We keep hearing from shops with three-axis machining centres that want to do five-axis work on small parts without buying a new machine. I'd like us to build a tilting rotary table that bolts to the machine's own table and adds the two missing axes. Their fixtures are up to 150 mm across, with a 40 mm centring plug and 12 mm T-nuts. The work has to turn endlessly, and tilt from level at least 25° away from the operator and 105° towards him. I want 40 rpm turning and 25 rpm tilting, 150 N·m on either axis while it cuts on the move, no free play on reversal, and positions good to one minute of arc.

For heavy cuts each axis must lock and hold 600 N·m, with up to 6 kN of cutting force on the fixture face. Work and fixture weigh up to 60 kg level and 40 kg tilted, with their centre of mass up to 100 mm above that face. Nothing may drop if the power fails. It lives in flood coolant and chips all day.

Keep it within 750 mm wide, 650 deep and 400 high at any tilt, with the level fixture face no more than 300 above the machine table. The usual hoist lifts 250 kg, so stay under that. The machine table has an 18 H7 centre slot, with clamping slots 100 or 125 mm either side, and takes M12 bolts. The control has two spare 200 V servo axes, and there's clamp oil at 25 bar and dry air on hand. We'd sell about 300 a year at the premium end: stiffness and accuracy come before cost.

**Design reasoning**

Three loads shape this table. The cut pushes with 6 kN, possibly at the rim of the work. A locked axis must hold 600 N·m. A moving axis must give 150 N·m and reverse without free play. The 400 mm height and the 300 mm face height decide where everything goes.

**Where the axes go**

I could hang the rotary unit from one tilt bearing, or carry it at both ends. The platter is 170 mm across, and its centre is 161 mm from the middle of the tilt bearing. With 6 kN at the far rim, a one-sided table puts 6 × (0.161 + 0.085) = 1.5 kN·m into that bearing, and any lean goes straight to the work. The width allows a second bearing 347 mm from the first, so I use a cradle between a tilt housing on the left and a ring support on the right. The far bearing then takes 6 × 246/347 = 4.3 kN of that cut.

Putting the platter face on the tilt axis would shorten the payload's lever, but the casting would hang 70 mm lower. Its swing radius would be 220 mm, the axis would have to rise to about 253 mm, and at 105° the rear corner would stand 422 mm high. I put the face 70 mm above the axis instead. The cradle swings in a radius of 167.3 mm, so an axis 200 mm above the machine table clears the 30 mm base by 2.7 mm, and the level face is at 270 mm.

The rotary motor can't hang under the cradle: 180 mm of motor there would push the face to about 403 mm. It lies along the tilt axis instead, inside a hollow trunnion with a 164 mm bore, and swings with the cradle. That trunnion needs a large, thin support bearing, 200 × 250 × 24 mm.

**A drive without free travel**

A 1:60 worm of 50 mm diameter would turn at 2,400 rpm for 40 rpm at the platter and rub at 6.3 m/s, so it would wear open. An uncooled torque motor, at about 20 kPa of air-gap shear, needs 150/(2 × 20,000) = 3.75 litres of rotor. At 180 mm diameter that is 147 mm long, in a casting 155 mm deep that must also hold the bearing and the lock.

I choose a roller cam. Twenty-four needle followers, 12 mm in diameter, stand round each spindle, and an hourglass cam with one helical rib moves them one pitch per turn. Rollers on the two sides of the cam's waist bear on opposite flanks with 0.01 mm of interference. The cam's bearings sit 0.5 mm off centre in their sleeves; turning both sleeves by 20° moves the cam 0.5 × sin 20° = 0.17 mm into mesh, which sets the preload and takes up wear.

Spur gears of module 1.5 lie between motor and cam: 24 to 60 teeth on the rotary axis, and 24 to 90 through an idler on the tilt axis. The totals are 1:60 and 1:90, so 3,000 rpm gives 50 and 33 rpm. A 1 kW motor gives 3.18 N·m, hence 191 and 286 N·m before losses. Without the idler the tilt motor would stand about 25 mm inside the housing's back wall.

At 286 N·m, two working rollers at 66.5 mm radius take 2.15 kN each. With a lever of 5.5 mm, the 8 mm stud sees about 235 MPa in bending, or 470 if pitch errors leave one roller to carry it all. The followers' maker must confirm both stud and needles for that.

One crossed roller bearing, 110 × 160 × 20 mm, takes each spindle's radial, axial and tilting loads. The spindle's nose stops 0.2 mm short of the bearing's face, so the platter's screws clamp the inner ring.

A cam can be driven backwards, so each motor has a spring brake. The working range is −30° to +120°; switches trip 2° beyond it, and a lug meets 16 mm hardened pins at 7° beyond.

**Locking against the cut**

The motors can't hold 600 N·m, so each spindle carries a 0.8 mm spring steel disc, pinched between the casting and a ring piston. The disc is stiff in torsion and soft along the axis, so locking hardly pushes the spindle. The piston, 178 mm outside and 102 inside, has 16,700 mm² and gives 41.8 kN at 25 bar. I allow an estimated 3 kN for return springs and seal drag. At a friction of 0.12 on two faces, bearing at the land's inner edge, that holds 38.8 × 0.12 × 2 × 76 = 708 N·m. One face alone would hold half of that and fail, so dowels keep the piston from turning. Their holes in it are 0.1 mm too wide, though: above 354 N·m the disc can slip 0.1/77, or 4.5 minutes of arc, before they bear. The holes must be closed up.

Each locking puts 43 kN on the end cover behind the piston. Eight M6 screws would take 5.4 kN each, with a thin fatigue margin, and a break would let the lock go in mid-cut. So the cover has sixteen, class 12.9 at 17 N·m, and each takes 2.7 kN.

**Oil in, coolant out**

The cradle is one sealed oil space, because a breather would spill as it swings. The tilt cam's bath and the gear case beneath it are separate, each with a breather. Lip seals guard both ends of each spindle, and every cover over oil has an O-ring or a gasket. Sheet steel guards cover the motors, and dry air blown through them cools the motors and keeps coolant out. The lines to the cradle run in a free loop 410 mm long. I estimate its tightest bend at about 50 mm, so the cables and the hose must be high-flex types. Even those usually ask 7.5 diameters, 75 mm for the power cable, so the loop must be wider or the cable specially rated.

**Making and building it**

At 300 a year, patterns pay. Housing, cradle and ring support are sand cast in grey iron, with draft and machining stock, and the first two have cored chambers. Solid, the tilt housing alone would weigh about 108 kg, so the coring also answers the hoist. The base is C45 plate, with two keys for the 18 mm slot and eight 14 mm holes that suit either slot spacing.

Spindles are turned from 42CrMo4 and ground, and the followers' seats reamed. Cams are case-hardening steel. We have no cam grinder, so the flanks are cut with 0.2 mm to spare and, once hardened, the cams go out to a shop that has one, which makes them dearer. Gears are hobbed, hardened and polished, with ground bores. The platter is turned, slotted, hardened and ground. Discs, covers and gaskets are cut flat; guards are cut, bent, welded and powder coated. Motors, bearings, followers, seals and fittings are bought.

Each cam goes into its casting first and is pushed aside while the spindle, with its followers, is lowered past it. Then come the sleeves and preload, wheel, bearing ring, platter or hub, and the lock from the rear. The housing is screwed to the base from below and gets its motor and guard. The cradle is screwed to the tilt hub through the hollow tilt spindle. The ring support slides on with its bearing and trunnion, is aligned, and only then gets its last dowel reaming. Hood, stop ring, rotary motor and lines follow.

**Against the brief**

- Fixtures: met; 170 mm platter, 40 mm H7 bore, four 12 mm T-slots.
- Travel: met; endless rotation, −30° to +120° tilt.
- Speed: met; 50 and 33 rpm.
- 150 N·m while moving: to be tested. The rotary axis has 191 N·m before losses, so it needs better than 79% efficiency. The tilt axis also lifts 67 N·m of work, so it needs 217/286, or 76%. Below that, a larger motor is needed.
- One minute of arc: to be tested. Cutting the flanks in layers may leave 0.04 mm steps near the cam's waist, and 0.04/66.5 is about two minutes; towards its ends they may be larger. That is why the flanks are ground, to within 0.005 mm, or 16 seconds. The gears' backlash takes up to 15 more, as the next line shows. That leaves 60 − 16 − 15 = 29 seconds for the followers' pitch, only 0.009 mm at that radius. It is tight for reamed seats, so the pitch is to be measured on every spindle, and the seats jig-ground if reaming can't hold it.
- No free play: missed in the strict sense. The cams are preloaded by 0.01 mm, but a ground flank may be 0.005 mm out and the followers' pitch 0.009, together 0.014, so a cam may still run free at some rollers. Each spindle is to be checked for play all the way round, and the cam's sleeves turned further if it has any. The spur gears keep some backlash too. As cut, 0.06 mm at the rotary wheel's 45 mm radius, divided by 24, is about 11 seconds of arc at the platter. The tilt axis has two such meshes, so 0.12 mm at 67.5 mm, or about 15 seconds. Sliding the motors and the idler's pin closer reduces both. To remove the play, one gear in each mesh must be split and spring-loaded, with springs worked out to outpush the tooth load at the motor's rated torque, since the tilt axis carries the work's weight on top of its 150 N·m. The model that follows doesn't have these gears yet, and they hold up its release.
- Locking at 600 N·m: missed until the piston's dowel holes are closed up, since the disc can slip before the dowels bear; then to be tested. The sum gives 708, but friction below about 0.10 would miss it, and the grip of each disc's twelve M6 screws is unproven. At 0.12 again, each must clamp with 9 kN, near class 8.8's limit, so they need a higher class.
- 6 kN of cutting force: missed at the platter's rim with tilted work, and otherwise to be tested. The locks also limit its lever to 708/6,000 = 118 mm from an axis. Tilted work takes 67 N·m of that and leaves 107 mm, but the platter's rim is 110 mm from the tilt axis, so the lock needs a larger piston or a disc with more friction. The deflection under the cut must be calculated too.
- 60 kg level, 40 kg tilted: to be tested. The tilted load asks 40 × 9.81 × 0.17 = 67 N·m. The cradle's weight hangs below the axis and offsets part of that, but I don't count on it.
- Power failure: met. Each motor's brake is ordered to hold 2 N·m. Without one on the rotary axis, off-centre work on a tilted platter could turn: 40 kg at the platter's rim asks 40 × 9.81 × 0.085 = 33 N·m, and the brake holds 2 × 60 = 120. On the tilt axis it holds 2 × 90 = 180 N·m, against 67 from the work and, even if the cradle were a solid iron block, 78 × 9.81 × 0.047 = 36 from its own imbalance. A brake adds about 30 mm to its motor, and the lines cross the rotary motor's end, so the hood is 154 mm deep where 124 would otherwise do.
- Coolant: to be tested.
- Size: met; 667 mm wide over screw heads, 589 deep over the swing and rear fittings, 363 high at the worst tilt. The machine's own plugs and hoses have the remaining 61 mm of depth.
- Face height: met, 270 mm.
- Mass: met, about 222 kg.
- Machine table: met, whether its slots run front to back or left to right. The base has a keyway and two M6 threads for the keys each way.
- Oil and air: oil met, as the locks run on its 25 bar; the air flow that cools the motors is still to be worked out.
- Control: two 200 V motors, as asked; their encoders, both brakes and the switches are still to be matched to it.
- Cost: not costed.

Two other weak spots remain. The gear case cover lies against the base, so resealing it means lifting the housing. The cradle's oil builds up perhaps 0.2 bar as it warms, so its shaft seals' pressure rating must be checked before release.

design.py (build123d, millimetres) builds the pieces and their assembly, and ends with product, the parts list, where each made piece names the folder of its shop programs. Its other words: bodies: what moves as one, the first standing still; joins: how the copies of a body hold; joints: a tree, each at 0 in the pose drawn; stops: copies that meet at the end of a range; couples: gears, screws, belts and cables; springs: their two ends; cables: drawn only; order: each copy with the way it comes from, and how far; show: about six seconds of the product at work; stands: false if it is held, hung or bolted down; mounted: what a wall, door or bench holds; carries: the load of its use; yearly: how many are made in a year; spec: the ratings, loads, sizes and flows of such a product; tolerances: datums, sizes and fits that matter, by piece. Part 1 of 3:

FILE: design.py
"""Two-axis tilting rotary table: Ø170 platter, roller cam drives, hydraulic disc clamps."""

from dataclasses import dataclass
from math import acos, asin, cos, degrees, pi, radians, sin, sqrt, tan

from build123d import *


CENTRE_HEIGHT, POSE, TILT_RANGE = 200, 35, (-30, 120)
TRIP, OVERRUN = 2, 7  # degrees beyond each end of the range, to the limit switch and to the hard stop
SLIP, PRESS, TIGHT, EDGE = 0.03, 0.03, 0.02, 0.5  # TIGHT: the interference on a bearing's ring
SHEET, BEND_R, COVER_T, COVER_GAP, BEVEL = 2, 2, 4, 0.5, 1.5
GASKET_T, GASKET_SET, FOAM_T, FOAM_SET, STRIP_T, STRIP_SET = 1, 0.8, 3, 2, 1.5, 1  # seals free and squeezed
PITCH = {3: 0.5, 4: 0.7, 5: 0.8, 6: 1, 8: 1.25, 10: 1.5, 16: 1.5, 20: 1.5}
CLEARANCE = {3: 3.4, 4: 4.5, 5: 5.5, 6: 6.6, 8: 9, 10: 11}
SINK_D = 9  # ISO 10642 M4 head

# Both axes are built alike. Heights run along the spindle from the plane of the cam's sleeves toward the work.
CAM_OFFSET, FACE, REAR, CHAMBER = 85, 68, -87, 35
MAIN_BORE, MAIN_D, MAIN_LOW, MAIN_TOP, LEDGE_D = 110, 160, 42, 62, 148  # crossed roller bearing
NIP = 0.2  # bearing ring and platter stand clear of casting and spindle, so their screws clamp the bearing
TURRET_D, TURRET_LOW, NECK_D, NOSE_SEAL_D = 122, -14, 80, 102
ROLLERS, ROLLER_D, ROLLER_FROM, ROLLER_TO, STUD_D, STUD_L = 24, 12, 62, 71, 8, 14
CAM_D, CAM_HALF, CAM_ROOT_D, CAM_NECK_D, CAM_NECK_TO, ROLLER_ROOM = 52, 32, 26.5, 26, 50, 0.4
PRELOAD, IDLE_ROOM, EASE_FROM, EASE = 0.01, 0.03, 30, 0.04  # on the flanks; EASE: mm a degree where a roller enters
ECCENTRIC, SLEEVE_SWING, SLEEVE_GLAND = 0.5, 20, 78  # turning its two sleeves presses a cam into mesh
COLLAR_D, JOURNAL_D, CAM_BEARING_D, CAM_BEARING_AT, CAM_BEARING_W = 31, 25, 47, 58, 15  # 32005
SLEEVE_D, SLEEVE_FROM, SLEEVE_SEAT, SHIM_T, SLEEVE_TO = 64, 56, 84, 0.5, 92
SLEEVE_FLANGE_D, SLEEVE_PCD, SLEEVE_ROOM_D, CAM_SEAL_D, CAM_SEAL_W = 84, 74, 85, 40, 7
BRAKE_FACE, BRAKE_BORE, DISC_D, DISC_T, DISC_GAP, STROKE = -55, 144, 158, 0.8, 0.1, 0.4
BAFFLE_D, BAFFLE_AT = 114, -47  # oil baffle round the spindle
CYLINDER_D, PISTON_BORE, PISTON_BACK, PISTON_PLAY, OIL_AT, OIL_D = 178, 102, -69, 0.1, -67.5, 6
LAND_BORE, LAND_H = 152, 1  # the piston presses on the disc's rim
MOUTH_D, MOUTH_END, LEAD_IN = 180, OIL_AT + OIL_D / 2, 0.8  # the piston's O-ring passes clear of the oil port
CORD, GLAND_W, GLAND_DEPTH, GROOVE_DEPTH = 3, 4, 2.6, 2.3  # O-rings on a diameter and in a face
COVER_GLAND, OUTER_GLAND, INNER_GLAND, RING_STEP_D = -73.5, -60.5, -64, 167.5
SPRING_D, SPRING_WIRE, SPRING_POCKET, SPRING_FREE, SPRING_COUNT = 8, 1.5, 15, 20.5, 16
END_COVER_D, END_COVER_SEAT, END_HUB_TOP, END_LIP_D = 206, -77, -60, 84
END_SEAL_D, END_SEAL_AT, SEAL_W = 95, -83, 8
RING_D, RING_ROOM_D, RING_TOP, RING_SEAL_D, RING_SEAL_TOP, HUB_D = 192, 194, 76, 145, 73, 125
NOSE, RING_STEP = MAIN_TOP - NIP, FACE + NIP - GROOVE_DEPTH
DISC_AT = BRAKE_FACE - DISC_GAP
PISTON_FACE = DISC_AT - DISC_T - STROKE

# Spur gears and servo motors
MODULE, PINION_Z, IDLER_Z, ROTARY_Z, TILT_Z, BACKLASH = 1.5, 24, 45, 60, 90, 0.03
GEAR_AT, GEAR_W, WHEEL_BORE, WHEEL_KEY, WHEEL_KEY_L, KEY_DEPTH = 100, 16, 20, 6, 12, 3.5  # DIN 6885 key 6 x 6
MOTOR_SIDE, MOTOR_FLANGE, MOTOR_SPIGOT, MOTOR_SPIGOT_L, MOTOR_SHAFT, MOTOR_KEY = 80, 10, 70, 3, 16, 5  # 80 mm servo flange
MOTOR_REACH, PINION_HUB_D, PINION_HUB_L, MOTOR_ANGLE, MOTOR_LENGTHS = 21, 30, 14, 23, (180, 180)
IDLER_BORE, IDLER_LIP, IDLER_LIP_D, IDLER_PIN_D, IDLER_BEARING_W, IDLER_SEAT = 35, 2.5, 30, 15, 11, -94  # bearing 6202
SET_PLAY, IDLER_FOOT_D = 1, 24  # motors and idler pin slide in their holes to set the backlash
DROP, WHEEL_HUB_D, WHEEL_RECESS_D = 7, 45, 28  # the tilt gears lie so much lower, in their oil
CAM_TAIL, CAM_END = -CAM_BEARING_AT - CAM_BEARING_W - 1, GEAR_AT + GEAR_W - 0.5
IDLER_X = CAM_OFFSET + MODULE * (TILT_Z + IDLER_Z) / 2
TILT_MOTOR_X = IDLER_X + MODULE * (IDLER_Z + PINION_Z) / 2

# Platter: T-slots 12 to DIN 650
PLATTER_D, PLATTER_LOW, PLATTER_TOP, PLATTER_BORE, SPIGOT_D, SPIGOT_L = 170, 78, 106, 40, 52, 5
SLOT_W, SLOT_FLOOR, TEE_W, TEE_H, SLOT_FROM = 12, PLATTER_TOP - 20, 20, 9, 39
SIGHT_RINGS, SIGHT_DEPTH, CAP_D, CAP_T, CAP_POCKET = (90, 130), 0.5, 15, 4, 26
BORE_LAND, BORE_RELIEF_W = 21.5, 4  # the bore's H7 length ends at a relief
TILT_BORE, HUB_TOP, HUB_SPIGOT_D = 65, 88, 60

# Base, about the platter's centre
BASE_LEFT, BASE_RIGHT, BASE_DEPTH, BASE_T, LEDGE_W, LEDGE_DROP = -300, 209, 300, 30, 15, 5
KEY_W, KEY_L, KEY_H, KEYWAY_DEPTH, KEY_Y = 18, 25, 11, 4, 118  # for an 18 H7 machine table slot
KEY_GROUND = KEY_W - 0.01  # 18 h7
NOTCH_W, NOTCH_DEPTH = 18, 12

# Tilt housing: x backward and y upward from the tilt axis
HOUSING_X, HOUSING_FACE = BASE_LEFT - REAR, 77.5
H_FRONT, H_TOP, H_BOTTOM, H_SEAM, H_BACK, H_TAIL = -115, 115, BASE_T - CENTRE_HEIGHT, 140, 156, 335
H_SLOPE, H_ROUND, H_DECK, GUARD_LOW = 53, 20, MOTOR_REACH - GEAR_AT - DROP, -110
CASE_TOP, CASE_D, CASE_W, CASE_END = -96, 143, 84, 315  # gear case
BATH_GLASS_AT, AIR_HOLE_X = (-90, 65), 40.5  # the cam's bath stands halfway up its upper bearing
SEAT_DEPTH, REBATE = COVER_T + GASKET_SET, SHEET + STRIP_SET
TOP_COVER_D, DATA_PLATE, DATA_PLATE_AT, LABEL_T = 108, (48, 38, 5), (4, -34), 1

# Cradle: x backward and y upward from the tilt axis, in the side view
AXIS_UP, C_HALF, C_FRONT, C_BACK, C_BEVEL_END = 36, 125, -150, 130, 76
C_TOP, C_BOTTOM = FACE - AXIS_UP, REAR - AXIS_UP
TOP_BEVEL, LOW_BEVEL, BACK_BEVEL = (50, 26), (44, 49), 25
CHEEK_R, CHEEK_T, CORNER_R, WHEEL_ROOM_D, PINION_ROOM_D, PINION_ROOM_AT = 68, 20, 10.5, 100, 46, 94
INDEX_ANGLE, INDEX_BLOCK = 225, (12, 12, 10)
FLANGE_T, FLANGE_TOP, FLANGE_R, FLANGE_CORNER, REGISTER_D, REGISTER_L = 24, 38, 105, 6.5, 170, 4
FLANGE_END, MOTOR_SEAT = C_HALF + FLANGE_T, GEAR_AT + GEAR_W + MOTOR_REACH

# Ring support and trunnion, along the tilt axis
SUPPORT_R, SUPPORT_FROM, FOOT_HALF, FOOT_T, RISER_T, NECK_R, FOOT_BOLT_X = 150, 154, 146, 20, 15, 18, 135
SEAL_RING_D, SEAL_RING_LIP, TRUNNION_COLLAR_D = 258, 224, 220
TRUNNION_D, TRUNNION_BORE, TRUNNION_END, BIG_SEAL_D, BIG_SEAL_AT, BIG_SEAL_W = 200, 164, 222, 240, 158, 12
SUPPORT_BEARING_D, SUPPORT_BEARING_AT, SUPPORT_BEARING_W, SUPPORT_LIP_D = 250, 174, 24, 238  # 61840
STOP_D, STOP_T, LUG_W, LUG_R, LUG_ANGLE, STOP_R, STOP_PIN_D, SWITCH_H = 210, 8, 20, 145, -135, 136, 16, 8
STOP_PIN_L, STOP_PIN_IN, POST_L, POST_ANGLE, CLIP_D, CLIP_ARM, CLIP_TURN = 45, 22, 90, -135, 20, 21, 45
FOOT_LOW = H_BOTTOM + RISER_T

# Guards
GUARD_END, WRAP_R, HOOD_BACK, HOOD_LOW, HOOD_W = 410, 4, 215, -183, 154
SPACER_L, HOOD_HOLE_D, RIM_W, LID_GAP, SEAM_GAP, STRIP_W = 145, 224, 6, 1, 0.3, 15
BOX_END, BOX_LOW, BOX_TOP, BOX_W, BAR = 344.5, 2, 132, 116, 16
BOX_AT, PORT_AT = HOOD_W - BOX_W - 4, HOOD_W - BOX_W / 2 - 4  # the box stands at the lid's end of the hood, near the line clip
BADGE, BADGE_LEAN, BADGE_Y, SOCKET_D, CABLE_WINDOW = (100, 30), 14, -96, 20, 70
GUARD_W, GUARD_LIP, SOCKET_HOLE = HOUSING_FACE - REAR, H_TAIL + STRIP_SET, SOCKET_D + 0.5
LID_AT = SHEET + SPACER_L
RIM_TOP = LID_AT - FOAM_SET


def polar(r, angle):
    return r * cos(radians(angle)), r * sin(radians(angle))


def circle_of(d, count, start=0):
    return [polar(d / 2, start + 360 * k / count) for k in range(count)]


def corners(x, y, centre=(0, 0)):
    return [(centre[0] + i * x, centre[1] + j * y) for i, j in ((-1, -1), (1, -1), (1, 1), (-1, 1))]


def on(plane, level, points, side=1):
    """Places on a face at that level of the plane; their z points out of the metal."""
    return [plane.location * Pos(x, y, level) * Rot(90 - 90 * side, 0, 0) for x, y in points]


@dataclass
class Holes:
    """Equal holes: drilled, reamed, tapped or countersunk. head: a counterbore; pilot: how far the tap drill goes."""

    places: list
    d: float
    depth: float
    kind: str = "drill"
    head: tuple = None
    through: bool = False
    pilot: float = None
    pitch: float = None

    def __post_init__(self):
        if self.kind == "tap":
            self.pitch = self.pitch or PITCH[self.d]
            self.pilot = self.pilot or self.depth + 3 * self.pitch * (not self.through)

    def seats(self, lift=0):
        return [place * Pos(0, 0, lift - (self.head[1] if self.head else 0)) for place in self.places]


def tapped(places, d, depth, **more):
    return Holes(places, d, depth, "tap", **more)


def clear(places, screw, depth, head=None, kind="drill"):
    return Holes(places, CLEARANCE[screw], depth, kind, head, through=True)


def drill(groups):
    tools = []
    for holes in groups.values():
        steps = [(holes.d, holes.depth), holes.head, holes.pilot and (holes.d - holes.pitch, holes.pilot)]
        with BuildPart() as tool:
            for d, depth in filter(None, steps):
                Cylinder(d / 2, depth, align=(Align.CENTER, Align.CENTER, Align.MAX))
            if holes.head and holes.pilot:
                with Locations((0, 0, -holes.pilot)):
                    Cone(0, (holes.d - holes.pitch) / 2, (holes.d - holes.pitch) / 2 * tan(radians(20)), align=(Align.CENTER, Align.CENTER, Align.MAX))
            if holes.kind == "sink":
                Cone(0, SINK_D / 2, SINK_D / 2, align=(Align.CENTER, Align.CENTER, Align.MAX))
        tools += [place * tool.part for place in holes.places]
    add(tools, mode=Mode.SUBTRACT)


def half_section(rings, grooves=(), edge=EDGE, leads=()):
    """The half section of a round piece from rings (bore, diameter, from, to), its outside corners chamfered.
    leads: 20 degree lead-ins for lip seals (diameter, end, length)."""
    with BuildSketch(Plane.XZ) as section:
        for bore, d, low, high in rings:
            with Locations((bore / 2, low)):
                Rectangle((d - bore) / 2, high - low, align=Align.MIN)
        face = section.face()
        outside = [v for v in section.vertices() if v.X > 0.1 and sum(map(face.is_inside, corners(0.05, 0.05, (v.X, v.Y)))) == 1]
        if edge:
            chamfer(outside, edge)
        for bore, d, low, high in grooves:
            with Locations((bore / 2, low)):
                Rectangle((d - bore) / 2, high - low, align=Align.MIN, mode=Mode.SUBTRACT)
        for d, end, length in leads:
            Polygon((d / 2, end), (d / 2, end + length), (d / 2 - abs(length) * tan(radians(20)), end), align=None, mode=Mode.SUBTRACT)
    return section.sketch


def outline(points, radius=0):
    with BuildSketch() as sketch:
        Polygon(*points, align=None)
        if radius:
            fillet(sketch.vertices(), radius)
    return sketch.sketch


def prism(sketch, low, high, plane=Plane.XY, mode=Mode.ADD):
    extrude(plane.offset(low) * sketch, high - low, dir=plane.z_dir, mode=mode)


def disc(d, centre=(0, 0)):
    return Pos(centre) * Face(Wire.make_circle(d / 2))


def panel(size, centre=(0, 0), less=0):
    """A rectangle (length, width, corner radius), less a margin all round."""
    return outline(corners(size[0] / 2 - less, size[1] / 2 - less, centre), size[2] - less)


def cut_lead_in(d, level, width, side, plane=Plane.XY, centre=(0, 0)):
    """A 30 degree lead-in at the mouth of a bore that opens to that side."""
    with Locations(*on(plane, level, [centre], side)):
        Cone(d / 2 - 1, d / 2 + width, (width + 1) / tan(radians(30)), align=(Align.CENTER, Align.CENTER, Align.MAX), mode=Mode.SUBTRACT)


def cut_groove(shape, level, plane):
    """An O-ring's groove in a face, along the shape's outline."""
    line = shape.face().outer_wire()
    prism(Face(line.offset_2d(GLAND_W / 2), [line.offset_2d(-GLAND_W / 2)]), level - GROOVE_DEPTH, level, plane, Mode.SUBTRACT)


# ---------------------------------------------------------------- planes and hole patterns

XY = Plane.XY
ROTARY_CAM = Plane((0, -CAM_OFFSET, 0), x_dir=(0, 1, 0), z_dir=(1, 0, 0))
TILT_CAM = Plane((CAM_OFFSET, 0, 0), x_dir=(-1, 0, 0), z_dir=(0, -1, 0))
SIDE = Plane((0, 0, AXIS_UP), x_dir=(0, 1, 0), z_dir=(1, 0, 0))
C_FRONT_FACE = Plane((0, C_FRONT, 0), x_dir=(1, 0, 0), z_dir=(0, -1, 0))
TOP_BEVEL_FACE = Plane((0, C_FRONT + TOP_BEVEL[0] / 2, FACE - TOP_BEVEL[1] / 2), x_dir=(1, 0, 0), z_dir=(0, -TOP_BEVEL[1], TOP_BEVEL[0]))
LOW_BEVEL_FACE = Plane((0, C_FRONT + LOW_BEVEL[0] / 2, REAR + LOW_BEVEL[1] / 2), x_dir=(1, 0, 0), z_dir=(0, -LOW_BEVEL[1], -LOW_BEVEL[0]))
H_FRONT_FACE = Plane((H_FRONT, 0, 0), x_dir=(0, 0, 1), z_dir=(-1, 0, 0))
H_SLOPE_FACE = Plane((H_FRONT + H_SLOPE / 2, H_TOP - H_SLOPE / 2, 0), x_dir=(0, 0, 1), z_dir=(-1, 1, 0))
PLAN = Plane((0, 0, 0), x_dir=(1, 0, 0), z_dir=(0, -1, 0))  # the housing from below: x backward, y to the right

RING_SCREWS, END_SCREWS, SLEEVE_SCREWS = circle_of(178, 12), circle_of(192, 16, 12.5), circle_of(SLEEVE_PCD, 4, 45)
DISC_SCREWS, SPRINGS, GUIDES, MOTOR_SCREWS = circle_of(93, 12), circle_of(168, SPRING_COUNT, 180 / SPRING_COUNT), circle_of(154, 2), circle_of(90, 4, 45)
NOSE_SCREWS, HUB_SCREWS = circle_of(84, 4, 30) + circle_of(84, 4, 60), circle_of(44, 6)
TRUNNION_SCREWS, SEAT_SCREWS, TOP_COVER_SCREWS = circle_of(184, 8, 22.5), circle_of(184, 4), circle_of(95, 6, 30)
FLANGE_SCREWS = [(-137, 18), (-85, -105), (-30, -110), (95, -95), (115, -45), (115, 18)]
FLANGE_DOWELS = [(-118, 20), (112, -72)]
HOUSING_SCREWS, HOUSING_DOWELS = corners(112, 72, (23, -5)), [(-55, -70), (-20, 62)]
CASE_SCREWS = [(x, side * y) for x, y in ((18, 62), (160, 49), (213, 49), (266, 49), (319, 46)) for side in (1, -1)] + [(321, 0)]
FOOT_SCREWS = corners(12.5, FOOT_BOLT_X, ((SUPPORT_FROM + BASE_RIGHT) / 2, 0))
FOOT_DOWELS = [((SUPPORT_FROM + BASE_RIGHT) / 2, y) for y in (-100, 100)]
GUARD_ROW = (H_SEAM + H_BACK) / 2
GUARD_SIDE_SCREWS = [*((GUARD_ROW, y) for y in (85, 14, -57)), *((x, GUARD_LOW + 8) for x in (GUARD_ROW, 232, 316))]
GUARD_TOP_SCREWS = [(GUARD_ROW, (REAR + HOUSING_FACE) / 2 + 45 * k) for k in (-1.5, -0.5, 0.5, 1.5)]
SPACERS = [*(polar(132, a) for a in (60, 110, 160)), *((x, FOOT_LOW + FOOT_T / 2) for x in (-100, 100))]
BOX_SCREWS = [(HOOD_BACK + BAR / 2, y) for y in (BOX_LOW + 13, BOX_TOP - 13)]
STOP_LEAD, SWITCH_LEAD = degrees(asin((LUG_W + STOP_PIN_D) / 2 / STOP_R)), degrees(asin(LUG_W / 2 / STOP_R))
STOP_PINS = [polar(STOP_R, LUG_ANGLE + end + side * (OVERRUN + STOP_LEAD)) for end, side in zip(TILT_RANGE, (-1, 1))]
SWITCH_ANGLES = [LUG_ANGLE + end + side * (TRIP + SWITCH_LEAD) for end, side in zip(TILT_RANGE, (-1, 1))]
SWITCH_SCREWS = [tuple((Rot(0, 0, a) * Pos(STOP_R, y)).position)[:2] for a in SWITCH_ANGLES for y in (-4.5, 4.5)]
ROTARY_CENTRES = MODULE * (ROTARY_Z + PINION_Z) / 2
MOTOR_STEP = polar(ROTARY_CENTRES, MOTOR_ANGLE)
ROTARY_MOTOR_AT, TILT_MOTOR_AT = (MOTOR_STEP[0] - CAM_OFFSET, MOTOR_STEP[1] + ECCENTRIC - AXIS_UP), (TILT_MOTOR_X, ECCENTRIC)
OIL_WAYS = corners(36, 29)  # join the rooms at both ends of the rotary cam to its bath
OIL_TURN, OIL_OUT = 112, -60  # the cradle's clamp passage: riser and outlet into the trunnion

# Flush covers: face, centre, size, screw spacing, window under it
COVERS = {"large": (H_FRONT_FACE, (-4.5, -86), (152, 77, 9), (67.5, 30), (116, 44, 11)),
          "small": (H_FRONT_FACE, (-8, 0), (71, 53, 9), (28, 19.5), None),
          "cradle": (C_FRONT_FACE, (0, 1), (125, 72, 9), (54, 27), (92, 44, 11))}
WINDOW_DEPTH, SEAL_LAND = 24, 5  # from an opening to the middle of its O-ring


def cover_taps(name):
    face, centre, _, spacing, _ = COVERS[name]
    return tapped(on(face, -COVER_T, corners(*spacing, centre)), 4, 10)


def cover_seal(name):
    return panel(COVERS[name][4], COVERS[name][1], -SEAL_LAND)


def cut_cover(name):
    face, centre, size, _, window = COVERS[name]
    prism(panel(size, centre), -COVER_T, 0, face, Mode.SUBTRACT)
    if window:
        prism(panel(window, centre), -WINDOW_DEPTH, 0, face, Mode.SUBTRACT)
        cut_groove(cover_seal(name), -COVER_T, face)


def plug_holes(places, reach):
    return tapped(places, 20, 20, head=(26, 4), pilot=reach)  # for DIN 908 M20 x 1.5


def small_plug_holes(places, reach):
    return tapped(places, 10, 14, head=(16, 4), pilot=reach, pitch=1)  # for DIN 908 M10 x 1


def glass_holes(places, reach):
    return tapped(places, 20, 19, head=(31, 8), pilot=reach)

def axis_holes(cam):
    return {"Bearing ring screws": tapped(on(XY, FACE, RING_SCREWS), 5, 11),
            "End cover screws": tapped(on(XY, END_COVER_SEAT, END_SCREWS, -1), 6, 14),
            "Oil return holes": clear(on(XY, -CHAMBER, circle_of(125, 6, 30)), 5, -CHAMBER - BAFFLE_AT),
            "Spring pockets": Holes(on(XY, BRAKE_FACE, SPRINGS, -1), SPRING_D + 0.5, SPRING_POCKET, "flat"),
            "Sleeve screws": tapped(on(cam, SLEEVE_SEAT, SLEEVE_SCREWS) + on(cam, -SLEEVE_SEAT, SLEEVE_SCREWS, -1), 5, 11)}


# ---------------------------------------------------------------- castings and frame

FRONT_BORES = [(MAIN_D + SLIP, MAIN_LOW), (LEDGE_D, CHAMBER - 8)]
REAR_BORES = [(END_COVER_D, END_COVER_SEAT), (CYLINDER_D, BRAKE_FACE)]
CORED_BORES = [(BRAKE_BORE, BAFFLE_AT), (BAFFLE_D, 0)]

def cut_axis(cam, room):
    """The seats of spindle, clamp and cam."""
    for d, floor in FRONT_BORES:
        prism(disc(d), floor, HOUSING_FACE, mode=Mode.SUBTRACT)
    for d, floor in REAR_BORES + CORED_BORES:
        prism(disc(d), REAR, floor, mode=Mode.SUBTRACT)
    prism(disc(RING_STEP_D), RING_STEP, HOUSING_FACE, mode=Mode.SUBTRACT)
    prism(disc(MOUTH_D), REAR, MOUTH_END, mode=Mode.SUBTRACT)
    cut_lead_in(MOUTH_D, END_COVER_SEAT, LEAD_IN, -1)
    cut_lead_in(CYLINDER_D, MOUTH_END, (MOUTH_D - CYLINDER_D) / 2, -1)
    prism(disc(SLEEVE_D), -SLEEVE_SEAT, SLEEVE_SEAT, cam, Mode.SUBTRACT)
    for low, high in ((SLEEVE_SEAT, C_HALF), (-C_HALF, -SLEEVE_SEAT)):
        prism(disc(room), low, high, cam, Mode.SUBTRACT)


def make_chamber(points):
    """The cored oil bath round turret and cam."""
    with BuildPart() as part:
        prism(outline(points, 10), -CHAMBER, CHAMBER)
        chamfer(part.edges().filter_by(XY), 4)
    return part.part


HOUSING_CHAMBER = [(-94, -152), (0, -152), (0, -86), (22, -86), (57, -50), (131, -50), (131, 50), (57, 50), (44, 61), (44, 71), (17, 98), (-57, 98), (-94, 61)]
HOUSING_OUTLINE = [(H_FRONT, H_BOTTOM), (H_TAIL, H_BOTTOM), (H_TAIL, H_DECK), (H_BACK, H_DECK), (H_BACK, H_TOP),
                   (H_FRONT + H_SLOPE, H_TOP), (H_FRONT, H_TOP - H_SLOPE)]
SIDE_REBATE = outline([(H_SEAM, GUARD_LOW), (H_TAIL + 10, GUARD_LOW), (H_TAIL + 10, H_TOP + 10), (H_SEAM, H_TOP + 10)], 6.5)
TOP_REBATE = panel((24, GUARD_W + 40, 8), (H_SEAM + 12, 0))
CASE_COVER_HALF = [(5, 76), (108, 76), (138, 56), (328, 56)]
HOUSING_HOLES = axis_holes(TILT_CAM) | {
    "Large cover screws": cover_taps("large"),
    "Small cover screws": cover_taps("small"),
    "Top cover screws": tapped(on(TILT_CAM, SEAT_DEPTH - H_TOP, TOP_COVER_SCREWS, -1), 4, 10),
    "Case cover screws": tapped(on(PLAN, -H_BOTTOM - SEAT_DEPTH, CASE_SCREWS), 4, 10),
    "Base screws": tapped(on(PLAN, -H_BOTTOM, HOUSING_SCREWS), 10, 20),
    "Base dowels": Holes(on(PLAN, -H_BOTTOM, HOUSING_DOWELS), 10, 16, "ream"),
    "Idler pin": Holes(on(PLAN, -CASE_TOP, [(IDLER_X, ECCENTRIC)]), 6 + SET_PLAY, H_DECK - CASE_TOP, head=(28, IDLER_SEAT - CASE_TOP), through=True),
    "Motor screws": tapped(on(PLAN, -H_DECK, [(TILT_MOTOR_X + x, ECCENTRIC + y) for x, y in MOTOR_SCREWS], -1), 6, H_DECK - CASE_TOP, through=True),
    "Guard side screws": tapped(on(XY, REAR + REBATE, GUARD_SIDE_SCREWS, -1) + on(XY, HOUSING_FACE - REBATE, GUARD_SIDE_SCREWS), 5, 11),
    "Guard top screws": tapped(on(PLAN, REBATE - H_TOP, GUARD_TOP_SCREWS, -1), 5, 11),
    "Eye bolts": tapped(on(PLAN, -H_TOP, [(105, -72), (30, 39)], -1), 10, 16),
    "Bath breather": tapped(on(PLAN, -H_TOP, [(-12, 30)], -1), 10, 10, pilot=23, pitch=1),
    "Air hole": Holes(on(PLAN, -H_TOP, [(AIR_HOLE_X, 0)], -1), 8, 49),  # lets the bath rise into the upper sleeve
    "Bath glass": tapped(on(XY, HOUSING_FACE, [BATH_GLASS_AT]), 16, 19, head=(25, 8), pilot=54),
    "Fill plug": plug_holes(on(H_SLOPE_FACE, 0, [(0, 0)]), 28),
    "Drain plug": plug_holes(on(XY, REAR, [(-9, -127)], -1), 56),
    "Gear case plugs": plug_holes(on(XY, REAR, [(38, -151), (105, -92)], -1), 44),
    "Gear case breather": small_plug_holes(on(XY, REAR, [(68, -94)], -1), 52),
    "Sight glass": glass_holes(on(XY, REAR, [(38, -119)], -1), 44),
    "Clamp passage": Holes(on(Plane.YZ, H_BACK, [(0, OIL_AT)]), OIL_D, H_BACK - CYLINDER_D / 2 + 1),
    "Clamp port": tapped(on(Plane.YZ, H_BACK, [(0, OIL_AT)]), 10, 10, pitch=1)}


def housing_outline():
    with BuildSketch() as side:
        Polygon(*HOUSING_OUTLINE, align=None)
        fillet([v for v in side.vertices() if v.X < 0 < v.Y], H_ROUND)
        fillet([v for v in side.vertices() if abs(v.X - H_BACK) < 1 and v.Y < 0], CORNER_R)
    return side.sketch


def case_outline():
    with BuildSketch() as plan:
        Polygon(*corners((CASE_END - CAM_OFFSET) / 2, CASE_W / 2, ((CASE_END + CAM_OFFSET) / 2, 0)), align=None)
        add(disc(CASE_D, (CAM_OFFSET, 0)))
        fillet(plan.vertices(), 20)
    return plan.sketch


def make_case(mouth):
    """The cored gear case, open to the underside."""
    with BuildPart() as part:
        prism(case_outline(), -CASE_TOP, mouth, PLAN)
        chamfer(part.edges().group_by(Axis.Y)[-1], 2)
    return part.part


def case_cover_outline():
    return outline([*((x, -y) for x, y in CASE_COVER_HALF), *reversed(CASE_COVER_HALF)], 12)


def make_housing():
    case = make_case(-H_BOTTOM)
    with BuildPart() as part:
        prism(housing_outline(), REAR, HOUSING_FACE)
        chamfer([e for e in part.edges().filter_by(XY) if e.center().X < H_SEAM and e.center().Y > H_BOTTOM + 1], BEVEL)
        add(make_chamber(HOUSING_CHAMBER), mode=Mode.SUBTRACT)
        add(case, mode=Mode.SUBTRACT)
        cut_axis(TILT_CAM, SLEEVE_ROOM_D)
        cut_lead_in(SLEEVE_D, SLEEVE_SEAT, LEAD_IN, 1, TILT_CAM)
        prism(disc(RING_ROOM_D), FACE, HOUSING_FACE, mode=Mode.SUBTRACT)
        prism(case_cover_outline(), -H_BOTTOM - SEAT_DEPTH, -H_BOTTOM, PLAN, Mode.SUBTRACT)
        prism(disc(MOTOR_SPIGOT + SET_PLAY, TILT_MOTOR_AT), -H_DECK, -CASE_TOP, PLAN, Mode.SUBTRACT)
        prism(disc(TOP_COVER_D), -H_TOP, SEAT_DEPTH - H_TOP, TILT_CAM, Mode.SUBTRACT)
        for level in (REAR, HOUSING_FACE - REBATE):
            prism(SIDE_REBATE, level, level + REBATE, mode=Mode.SUBTRACT)
        prism(TOP_REBATE, -H_TOP, REBATE - H_TOP, PLAN, Mode.SUBTRACT)
        cut_cover("large")
        cut_cover("small")
        drill(HOUSING_HOLES)
    return part.part


CRADLE_CHAMBER = [(-50, -131), (50, -131), (50, -57), (78, -24), (78, 108), (-90, 108), (-90, -10), (-50, -57)]
CRADLE_HOLES = axis_holes(ROTARY_CAM) | {
    "Cover screws": cover_taps("cradle"),
    "Hub screws": tapped(on(SIDE, REGISTER_L + 1 - C_HALF, HUB_SCREWS, -1), 10, 18),
    "Flange screws": tapped(on(SIDE, C_HALF, FLANGE_SCREWS), 8, 17),
    "Flange dowels": Holes(on(SIDE, C_HALF, FLANGE_DOWELS), 8, 12, "ream"),
    "Eye bolts": tapped(on(XY, FACE, [(-72, 108), (91, -126)]), 8, 12),
    "Index screw": tapped(on(XY, FACE, [polar(RING_D / 2 + INDEX_BLOCK[0] / 2 + 0.5, INDEX_ANGLE)]), 3, 8),
    "Vent screw": tapped(on(XY, FACE, [polar(123, INDEX_ANGLE)]), 5, 8, pilot=20),
    "Oil ways": Holes(on(ROTARY_CAM, SLEEVE_SEAT, OIL_WAYS) + on(ROTARY_CAM, -SLEEVE_SEAT, OIL_WAYS, -1), OIL_D, 36),
    "Fill plug": plug_holes(on(TOP_BEVEL_FACE, 0, [(0, 0)]), 34),
    "Drain plug": plug_holes(on(LOW_BEVEL_FACE, 0, [(0, 0)]), 44),
    "Level plug": small_plug_holes(on(C_FRONT_FACE, 0, [(94, -18)]), 24),
    "Sight glass": glass_holes(on(C_FRONT_FACE, 0, [(87, 14)]), 24),
    "Clamp passage": Holes(on(SIDE, C_HALF, [(0, OIL_AT - AXIS_UP)]), OIL_D, C_HALF - CYLINDER_D / 2 + 1),
    "Clamp riser": Holes(on(XY, REAR, [(OIL_TURN, 0)], -1), OIL_D, OIL_OUT - C_BOTTOM + 2),
    "Passage plugs": tapped(on(SIDE, C_HALF, [(0, OIL_AT - AXIS_UP)]) + on(XY, REAR, [(OIL_TURN, 0)], -1), 8, 8, pilot=11, pitch=1),
    "Clamp port": tapped(on(SIDE, C_HALF, [(0, OIL_OUT)]), 10, 9, pilot=C_HALF - OIL_TURN + 5, pitch=1)}


def cradle_points(top):
    return [(C_FRONT, top), (C_FRONT, C_BOTTOM + LOW_BEVEL[1]), (C_FRONT + LOW_BEVEL[0], C_BOTTOM),
            (C_BACK - BACK_BEVEL, C_BOTTOM), (C_BACK, C_BOTTOM + BACK_BEVEL), (C_BACK, top)]


def arched(top, radius, corner):
    """The cradle's side view, with an arch about the tilt axis."""
    with BuildSketch() as side:
        Polygon(*cradle_points(top), align=None)
        Circle(radius)
        fillet([v for v in side.vertices() if abs(v.Y - top) < 0.01 and abs(v.X) < radius], corner)
    return side.sketch


def gear_room_seal():
    """The line of the O-ring round wheel and pinion, under the flange."""
    large, small = (d / 2 + SEAL_LAND + 1 for d in (WHEEL_ROOM_D, PINION_ROOM_D))
    lean = degrees(acos((large - small) / ROTARY_CENTRES))
    with BuildSketch() as seal:
        with BuildLine():
            wheel, pinion = CenterArc((0, 0), large, lean, 360 - 2 * lean), CenterArc((ROTARY_CENTRES, 0), small, -lean, 2 * lean)
            Line(wheel @ 1, pinion @ 0)
            Line(pinion @ 1, wheel @ 0)
        make_face()
    return Pos(-CAM_OFFSET, -AXIS_UP) * Rot(0, 0, MOTOR_ANGLE) * seal.sketch


def make_cradle():
    with BuildPart() as part:
        prism(outline(cradle_points(C_TOP)), -C_HALF, C_HALF, SIDE)
        prism(arched(C_TOP, CHEEK_R, CORNER_R), -C_HALF, CHEEK_T - C_HALF, SIDE)
        bevel = [(C_FRONT, C_TOP), (C_FRONT, C_TOP - TOP_BEVEL[1]), (C_FRONT + TOP_BEVEL[0], C_TOP)]
        prism(outline(bevel), -C_HALF, C_BEVEL_END, SIDE, Mode.SUBTRACT)
        add(make_chamber(CRADLE_CHAMBER), mode=Mode.SUBTRACT)
        cut_axis(ROTARY_CAM, WHEEL_ROOM_D)
        cut_groove(gear_room_seal(), C_HALF, SIDE)
        prism(disc(PINION_ROOM_D, ROTARY_MOTOR_AT), PINION_ROOM_AT, C_HALF, SIDE, Mode.SUBTRACT)
        prism(disc(HUB_SPIGOT_D), -C_HALF, REGISTER_L + 1 - C_HALF, SIDE, Mode.SUBTRACT)
        cut_cover("cradle")
        drill(CRADLE_HOLES)
    return part.part


SPIGOT_FLOOR = MOTOR_SEAT - MOTOR_SPIGOT_L - GROOVE_DEPTH  # an O-ring lies under the motor's spigot
FLANGE_HOLES = {"Cradle screws": clear(on(XY, FLANGE_END, FLANGE_SCREWS), 8, FLANGE_T, (15, 9)),
                "Dowels": Holes(on(XY, FLANGE_END, FLANGE_DOWELS), 8, FLANGE_T, "ream", through=True),
                "Trunnion screws": tapped(on(XY, FLANGE_END, TRUNNION_SCREWS), 8, 14),
                "Seat screws": tapped(on(XY, FLANGE_END, SEAT_SCREWS), 6, 15),
                "Motor screws": tapped([Pos(ROTARY_MOTOR_AT) * Rot(0, 0, MOTOR_ANGLE) * p for p in on(XY, MOTOR_SEAT, MOTOR_SCREWS)],
                                       6, MOTOR_SEAT - C_HALF, through=True),  # two reach the oil, and are set with thread sealant
                "Hose nipple": Holes(on(XY, MOTOR_SEAT, [(0, OIL_OUT)]), 18, MOTOR_SEAT - C_HALF, through=True),
                "Gauge hole": tapped(on(PLAN, -FLANGE_TOP, [(112, C_HALF + 7)], -1), 5, 8)}


def make_flange():
    with BuildPart() as part:
        prism(arched(FLANGE_TOP, FLANGE_R, FLANGE_CORNER), C_HALF, FLANGE_END)
        prism(disc(REGISTER_D), MOTOR_SEAT, FLANGE_END, mode=Mode.SUBTRACT)
        prism(disc(MOTOR_SPIGOT + SET_PLAY, ROTARY_MOTOR_AT), SPIGOT_FLOOR, MOTOR_SEAT, mode=Mode.SUBTRACT)
        prism(disc(PINION_ROOM_D, ROTARY_MOTOR_AT), C_HALF, MOTOR_SEAT, mode=Mode.SUBTRACT)
        drill(FLANGE_HOLES)
    return part.part


SUPPORT_BORES = [(SEAL_RING_D, SUPPORT_BEARING_AT), (SUPPORT_BEARING_D + SLIP, SUPPORT_BEARING_AT + SUPPORT_BEARING_W), (SUPPORT_LIP_D, BASE_RIGHT)]
SUPPORT_HOLES = {"Spacers": tapped(on(XY, BASE_RIGHT, SPACERS), 6, 11),
                 "Stop pins": Holes(on(XY, BASE_RIGHT, STOP_PINS), STOP_PIN_D, STOP_PIN_IN + 1, "ream"),
                 "Switch screws": tapped(on(XY, BASE_RIGHT, SWITCH_SCREWS), 3, 10),
                 "Dowels": Holes(on(PLAN, -FOOT_LOW, [(y, x) for x, y in FOOT_DOWELS]), 10, 17, "ream"),
                 "Tooling holes": clear(on(XY, BASE_RIGHT, [(-60, -140), (60, -140), polar(138, 30)]), 6, BASE_RIGHT - SUPPORT_FROM)}


def support_outline():
    with BuildSketch() as side:
        Circle(SUPPORT_R)
        with Locations((0, FOOT_LOW + FOOT_T / 2)):
            Rectangle(2 * FOOT_HALF, FOOT_T)
        fillet([v for v in side.vertices() if abs(v.Y - FOOT_LOW - FOOT_T) < 0.01 and abs(v.X) < FOOT_HALF - 1], NECK_R)
    return side.sketch


def foot_slots():
    reach = FOOT_HALF - FOOT_BOLT_X + CLEARANCE[10]
    with BuildSketch() as slots:
        with Locations(*((y + reach / 2 * (1 if y > 0 else -1), x) for x, y in FOOT_SCREWS)):
            SlotCenterToCenter(reach, CLEARANCE[10])
    return slots.sketch


def make_support():
    with BuildPart() as part:
        prism(support_outline(), SUPPORT_FROM, BASE_RIGHT)
        chamfer(part.edges().group_by(Axis.Z)[0], BEVEL)
        for d, floor in SUPPORT_BORES:
            prism(disc(d), SUPPORT_FROM, floor, mode=Mode.SUBTRACT)
        prism(foot_slots(), -FOOT_LOW - FOOT_T, -FOOT_LOW, PLAN, Mode.SUBTRACT)
        drill(SUPPORT_HOLES)
    return part.part


RISER_PLAN = corners((BASE_RIGHT - SUPPORT_FROM) / 2, FOOT_HALF, ((SUPPORT_FROM + BASE_RIGHT) / 2, 0))
RISER_HOLES = {"Foot screws": clear(on(XY, 0, FOOT_SCREWS, -1), 10, RISER_T),
               "Dowels": Holes(on(XY, 0, FOOT_DOWELS, -1), 10, RISER_T, "ream", through=True)}


def make_riser():
    with BuildPart() as part:
        prism(outline(RISER_PLAN), 0, RISER_T)
        drill(RISER_HOLES)
    return part.part


BASE_PLAN = corners((BASE_RIGHT - BASE_LEFT) / 2, BASE_DEPTH / 2, ((BASE_RIGHT + BASE_LEFT) / 2, 0))
KEYWAYS = [panel((KEY_W, BASE_DEPTH + 20, 8)), panel((BASE_RIGHT - BASE_LEFT + 20, KEY_W, 8), ((BASE_RIGHT + BASE_LEFT) / 2, 0))]

BASE_SCREWS = [(HOUSING_X + w, y) for y, w in HOUSING_SCREWS]
BASE_HOLES = {"Mounting holes": Holes(on(XY, BASE_T, corners(100, 125) + corners(125, 100)), 14, BASE_T, head=(26, 14), through=True),
              "Housing screws": clear(on(XY, 0, BASE_SCREWS, -1), 10, BASE_T, (NOTCH_W, NOTCH_DEPTH)),
              "Housing dowels": Holes(on(XY, BASE_T, [(HOUSING_X + w, y) for y, w in HOUSING_DOWELS]), 10, BASE_T, "ream", through=True),
              "Foot dowels": Holes(on(XY, 0, FOOT_DOWELS, -1), 10, BASE_T, "ream", through=True),
              "Foot screws": tapped(on(XY, BASE_T, FOOT_SCREWS), 10, 17),
              "Key screws": tapped(on(XY, KEYWAY_DEPTH, [(0, -KEY_Y), (0, KEY_Y), (-KEY_Y, 0), (KEY_Y, 0)], -1), 6, 11),  # two for each keyway
              "Front holes": tapped(on(Plane.XZ, BASE_DEPTH / 2, [(80, 12), (120, 12)]), 10, 10)}


def base_ledges():
    left = HOUSING_X + HOUSING_FACE
    return [panel((SUPPORT_FROM - left, 2 * LEDGE_W, CORNER_R), ((SUPPORT_FROM + left) / 2, y)) for y in (-BASE_DEPTH / 2, BASE_DEPTH / 2)]

def base_notches():
    return [Pos(x - NOTCH_W / 2, y) * SlotCenterToCenter(NOTCH_W, NOTCH_W) for x, y in BASE_SCREWS if x < BASE_LEFT + NOTCH_W]


def make_base():
    ledges, notches = base_ledges(), base_notches()
    with BuildPart() as part:
        prism(outline(BASE_PLAN), 0, BASE_T)
        for ledge in ledges:
            prism(ledge, BASE_T - LEDGE_DROP, BASE_T, mode=Mode.SUBTRACT)
        for notch in notches:
            prism(notch, 0, NOTCH_DEPTH, mode=Mode.SUBTRACT)
        for keyway in KEYWAYS:
            prism(keyway, 0, KEYWAY_DEPTH, mode=Mode.SUBTRACT)
        drill(BASE_HOLES)
    return part.part


KEY_HOLES = {"Screw": clear(on(XY, 0, [(0, 0)], -1), 6, KEY_H, (11, 6.5))}
INDEX_HOLES = {"Screw": clear(on(XY, INDEX_BLOCK[2], [(0, 0)]), 3, INDEX_BLOCK[2], (6, 3.5))}
INDEX_MARK = 0.4


def make_key():
    with BuildPart() as part:
        prism(outline(corners(KEY_GROUND / 2, KEY_L / 2)), 0, KEY_H)
        drill(KEY_HOLES)
    return part.part


def make_index_block():
    length, width, height = INDEX_BLOCK
    with BuildPart() as part:
        prism(outline(corners(length / 2, width / 2)), 0, height)
        prism(outline([(-INDEX_MARK, height), (0, height - INDEX_MARK), (INDEX_MARK, height)]), -length / 2, length / 2, Plane.YZ, Mode.SUBTRACT)
        drill(INDEX_HOLES)
    return part.part


# ---------------------------------------------------------------- spindles, cams and clamps

STUDS = [Rot(0, 0, 360 * k / ROLLERS) * Pos(TURRET_D / 2, 0, ECCENTRIC) * Rot(0, 90, 0) for k in range(ROLLERS)]
SPINDLE_HOLES = {"Nose screws": tapped(on(XY, NOSE, NOSE_SCREWS), 8, 15),
                 "Disc screws": tapped(on(XY, DISC_AT, DISC_SCREWS, -1), 6, 13),
                 "Follower seats": Holes(STUDS, STUD_D, STUD_L + 1, "ream")}


def make_spindle(bore, register):
    with BuildPart() as part:
        revolve(half_section([(bore, NECK_D, REAR, DISC_AT), (bore, MAIN_BORE, DISC_AT, MAIN_TOP - SPIGOT_L - 1),
                              (bore, TURRET_D, TURRET_LOW, MAIN_LOW), (register, MAIN_BORE, MAIN_LOW, NOSE)],
                             leads=[(NECK_D, REAR, 4)]), Axis.Z)
        cut_groove(disc(NOSE_SEAL_D), MAIN_TOP, XY)  # its O-ring keeps the oil from the screws and the bore
        drill(SPINDLE_HOLES)
    return part.part


def make_rotary_spindle():
    return make_spindle(PLATTER_BORE, SPIGOT_D)


def make_tilt_spindle():
    return make_spindle(TILT_BORE, TILT_BORE)


HUB_LEAD = [(HUB_D, MAIN_TOP, 3)]
BORE_RELIEF = (PLATTER_BORE - 1, PLATTER_BORE + 1, PLATTER_TOP - BORE_LAND - BORE_RELIEF_W, PLATTER_TOP - BORE_LAND)
PLATTER_RINGS = [(PLATTER_BORE, SPIGOT_D - SLIP, MAIN_TOP - SPIGOT_L, MAIN_TOP), (PLATTER_BORE, HUB_D, MAIN_TOP, PLATTER_LOW),
                 (PLATTER_BORE, PLATTER_D, PLATTER_LOW, PLATTER_TOP)]
PLATTER_HOLES = {"Spindle screws": clear(on(XY, PLATTER_TOP, NOSE_SCREWS), 8, PLATTER_TOP - MAIN_TOP, (CAP_D, CAP_POCKET)),
                 "Fixture holes": tapped(on(XY, PLATTER_TOP, circle_of(52, 4, 30)), 5, 8)}


def platter_slots(width):
    reach = PLATTER_D / 2 + 2 - SLOT_FROM
    with BuildSketch() as slots:
        with PolarLocations(SLOT_FROM + reach / 2, 4):
            SlotCenterToCenter(reach, width)
    return slots.sketch


def make_platter():
    with BuildPart() as part:
        revolve(half_section(PLATTER_RINGS, [BORE_RELIEF], leads=HUB_LEAD), Axis.Z)
        with BuildSketch(Plane.XZ):
            with Locations(*((d / 2, PLATTER_TOP) for d in SIGHT_RINGS)):
                Polygon((-SIGHT_DEPTH, 0), (0, -SIGHT_DEPTH), (SIGHT_DEPTH, 0), align=None)
        revolve(axis=Axis.Z, mode=Mode.SUBTRACT)
        prism(platter_slots(SLOT_W), SLOT_FLOOR, PLATTER_TOP, mode=Mode.SUBTRACT)
        prism(platter_slots(TEE_W), SLOT_FLOOR, SLOT_FLOOR + TEE_H, mode=Mode.SUBTRACT)
        drill(PLATTER_HOLES)
    return part.part


HUB_HOLES = {"Spindle screws": clear(on(XY, HUB_TOP, NOSE_SCREWS), 8, HUB_TOP - MAIN_TOP, (15, 9)),
             "Cradle screws": clear(on(XY, HUB_TOP + REGISTER_L, HUB_SCREWS), 10, HUB_TOP + REGISTER_L - MAIN_TOP + SPIGOT_L)}


def make_hub():
    with BuildPart() as part:
        revolve(half_section([(0, TILT_BORE - SLIP, MAIN_TOP - SPIGOT_L, MAIN_TOP), (0, HUB_D, MAIN_TOP, HUB_TOP),
                              (0, HUB_SPIGOT_D - SLIP, HUB_TOP, HUB_TOP + REGISTER_L)], leads=HUB_LEAD), Axis.Z)
        drill(HUB_HOLES)
    return part.part


RING_HOLES = {"Screws": clear(on(XY, RING_TOP, RING_SCREWS), 5, RING_TOP - FACE, (10, 4.5)),
              "Jack holes": tapped(on(XY, RING_TOP, circle_of(180, 2, 75)), 5, RING_TOP - FACE, through=True)}


def make_bearing_ring():
    with BuildPart() as part:
        revolve(half_section([(RING_SEAL_D, MAIN_D - 0.1, MAIN_TOP, RING_TOP), (RING_SEAL_D, RING_D, FACE + NIP, RING_TOP),
                              (HUB_D + 2, RING_D, RING_SEAL_TOP, RING_TOP)]), Axis.Z)
        drill(RING_HOLES)
    return part.part


def gland(d, level):
    """An O-ring groove that starts at diameter d and goes outward."""
    return d, d + 2 * GLAND_DEPTH, level - GLAND_W / 2, level + GLAND_W / 2


GLAND_ROOT, COVER_ROOT, SLEEVE_ROOT = (d - 2 * GLAND_DEPTH for d in (CYLINDER_D, MOUTH_D, SLEEVE_D))
END_COVER_HOLES = {"Screws": clear(on(XY, REAR, END_SCREWS, -1), 6, END_COVER_SEAT - REAR, (11, 6.5)),
                   "Jack holes": tapped(on(XY, REAR, circle_of(192, 8, 1.25), -1), 5, END_COVER_SEAT - REAR, through=True),
                   "Encoder holes": tapped(on(XY, REAR, circle_of(170, 6, 25) + circle_of(170, 6, 35) + circle_of(120, 6, 30), -1), 4, 6),
                   "Bleed screw": tapped(on(XY, REAR, [(0, 82)], -1), 5, 8, pilot=PISTON_BACK - REAR + 1),
                   "Guide dowels": Holes(on(XY, PISTON_BACK, GUIDES), 8, 9, "ream")}


def make_end_cover():
    with BuildPart() as part:
        rings = [(END_LIP_D, END_SEAL_D, REAR, END_SEAL_AT), (END_SEAL_D, END_COVER_D - COVER_GAP, REAR, END_COVER_SEAT),
                 (END_SEAL_D, MOUTH_D - 0.08, REAR, PISTON_BACK), (END_SEAL_D, PISTON_BORE - PISTON_PLAY, REAR, END_HUB_TOP)]
        revolve(half_section(rings, [gland(COVER_ROOT, COVER_GLAND)]), Axis.Z)
        drill(END_COVER_HOLES)
    return part.part


PISTON_HOLES = {"Guide holes": Holes(on(XY, PISTON_BACK + 1, GUIDES, -1), 8.1, 6, "ream")}


def make_piston():
    with BuildPart() as part:
        d = CYLINDER_D - PISTON_PLAY
        rings = [(PISTON_BORE, PISTON_BORE + 10, PISTON_BACK, END_HUB_TOP), (PISTON_BORE, d, PISTON_BACK + 1, END_HUB_TOP),
                 (BRAKE_BORE, d, PISTON_BACK + 1, PISTON_FACE - LAND_H), (LAND_BORE, d, PISTON_BACK + 1, PISTON_FACE)]
        revolve(half_section(rings, [gland(GLAND_ROOT, OUTER_GLAND), gland(PISTON_BORE, INNER_GLAND)]), Axis.Z)
        drill(PISTON_HOLES)
    return part.part


def make_flat(shape, thickness, holes=(), screw=None, bore=0):
    """A flat piece of sheet with a middle bore and clearance holes."""
    with BuildPart() as part:
        with BuildSketch():
            add(shape)
            if bore:
                Circle(bore / 2, mode=Mode.SUBTRACT)
            if holes:
                with Locations(*holes):
                    Circle(CLEARANCE[screw] / 2, mode=Mode.SUBTRACT)
        extrude(amount=thickness)
    return part.part


def make_brake_disc():
    return make_flat(disc(DISC_D), DISC_T, DISC_SCREWS, 6, NECK_D + 1)


def make_shim():  # picked to preload the cam's bearings
    return make_flat(disc(SLEEVE_FLANGE_D), SHIM_T, SLEEVE_SCREWS, 5, SLEEVE_D + 1)


SPRING_L = BRAKE_FACE + SPRING_POCKET - PISTON_FACE


def make_spring():
    return make_ring(SPRING_D - 2 * SPRING_WIRE, SPRING_D, 0, SPRING_L, edge=0)


FLANGE_LOW, CUP_SEAT = SLEEVE_SEAT + SHIM_T, CAM_BEARING_AT + CAM_BEARING_W
SLEEVE_RINGS = [(SLEEVE_D - 2 * SLIP, SLEEVE_FROM, SLEEVE_TO), (SLEEVE_FLANGE_D, FLANGE_LOW, SLEEVE_TO)]
SLEEVE_HOLES = {"Jack and spanner holes": tapped(on(XY, SLEEVE_TO, circle_of(SLEEVE_PCD, 2)), 5, SLEEVE_TO - FLANGE_LOW, through=True)}


def sleeve_slots():
    with BuildSketch() as slots:
        with PolarLocations(0, 4, 45):
            SlotArc(Edge.make_circle(SLEEVE_PCD / 2, start_angle=-SLEEVE_SWING, end_angle=SLEEVE_SWING), CLEARANCE[5])
    return slots.sketch


def make_sleeve():
    """Its bore lies off centre, and slots in the flange let it turn."""
    slots, centre = sleeve_slots(), (ECCENTRIC, 0)
    with BuildPart() as part:
        revolve(half_section([(0, *ring) for ring in SLEEVE_RINGS], [gland(SLEEVE_ROOT, SLEEVE_GLAND)]), Axis.Z)
        prism(disc(CAM_BEARING_D - TIGHT, centre), SLEEVE_FROM, CUP_SEAT, mode=Mode.SUBTRACT)
        prism(disc(CAM_SEAL_D, centre), CUP_SEAT, SLEEVE_TO, mode=Mode.SUBTRACT)
        cut_lead_in(CAM_BEARING_D - TIGHT, SLEEVE_FROM, LEAD_IN, -1, centre=centre)
        cut_lead_in(CAM_SEAL_D, SLEEVE_TO, EDGE, 1, centre=centre)
        prism(slots, FLANGE_LOW, SLEEVE_TO, mode=Mode.SUBTRACT)
        drill(SLEEVE_HOLES)
    return part.part


def cam_groove(turn):
    """The groove's section (radius, height), that many degrees from the cam's waist. The flank toward the waist presses on
    its roller, so the rollers on the two sides of the waist are braced against each other and there is no backlash.
    The other flank is clear of the roller and square to the axis, and the floor is a cylinder."""
    angle, r = turn / ROLLERS, ROLLER_D / 2
    c, s = polar(1, angle)

    def beside(reach, side, room):
        out = CAM_OFFSET - reach * c
        half = r * sqrt(1 + (reach / ROLLERS) ** 2 / out / (out + side * r * s)) + room
        return out + side * half * s, reach * s + side * half * c

    depth, room = ROLLER_TO - (CAM_OFFSET - CAM_D / 2 - 1 - r * s) / c, EASE * max(angle - EASE_FROM, 0) - PRELOAD
    flank = [beside(ROLLER_TO - depth * share, -1, room) for share in (0, 0.15, 0.35, 0.6, 1)]
    knee, idle = flank[0][1], beside(ROLLER_TO + ROLLER_ROOM, 1, IDLE_ROOM)[1]
    return [(CAM_ROOT_D / 2, knee), *((out, min(z, knee)) for out, z in flank), (flank[-1][0], idle), (CAM_ROOT_D / 2, idle)]


CAM_HOLES = {"End screw": tapped(on(XY, CAM_END, [(0, 0)]), 8, 16)}
CAM_RINGS = [(0, JOURNAL_D + TIGHT, CAM_TAIL, GEAR_AT), (0, COLLAR_D, -CAM_BEARING_AT, CAM_BEARING_AT),
             (0, CAM_D, -CAM_HALF, CAM_HALF), (0, WHEEL_BORE - 0.01, GEAR_AT, CAM_END)]
CAM_NECKS = [(CAM_NECK_D, CAM_D, CAM_HALF, CAM_NECK_TO), (CAM_NECK_D, CAM_D, -CAM_NECK_TO, -CAM_HALF)]
WAIST_R, KEY_FROM = ROLLER_FROM - ROLLER_ROOM, GEAR_AT + 1.5
TRIM_AT, RIB_TRIMS = -13.5, [panel((CAM_D + 10, 8, 3.5), (0, end * (CAM_HALF + 1))) for end in (1, -1)]  # take off the rib's feather ends
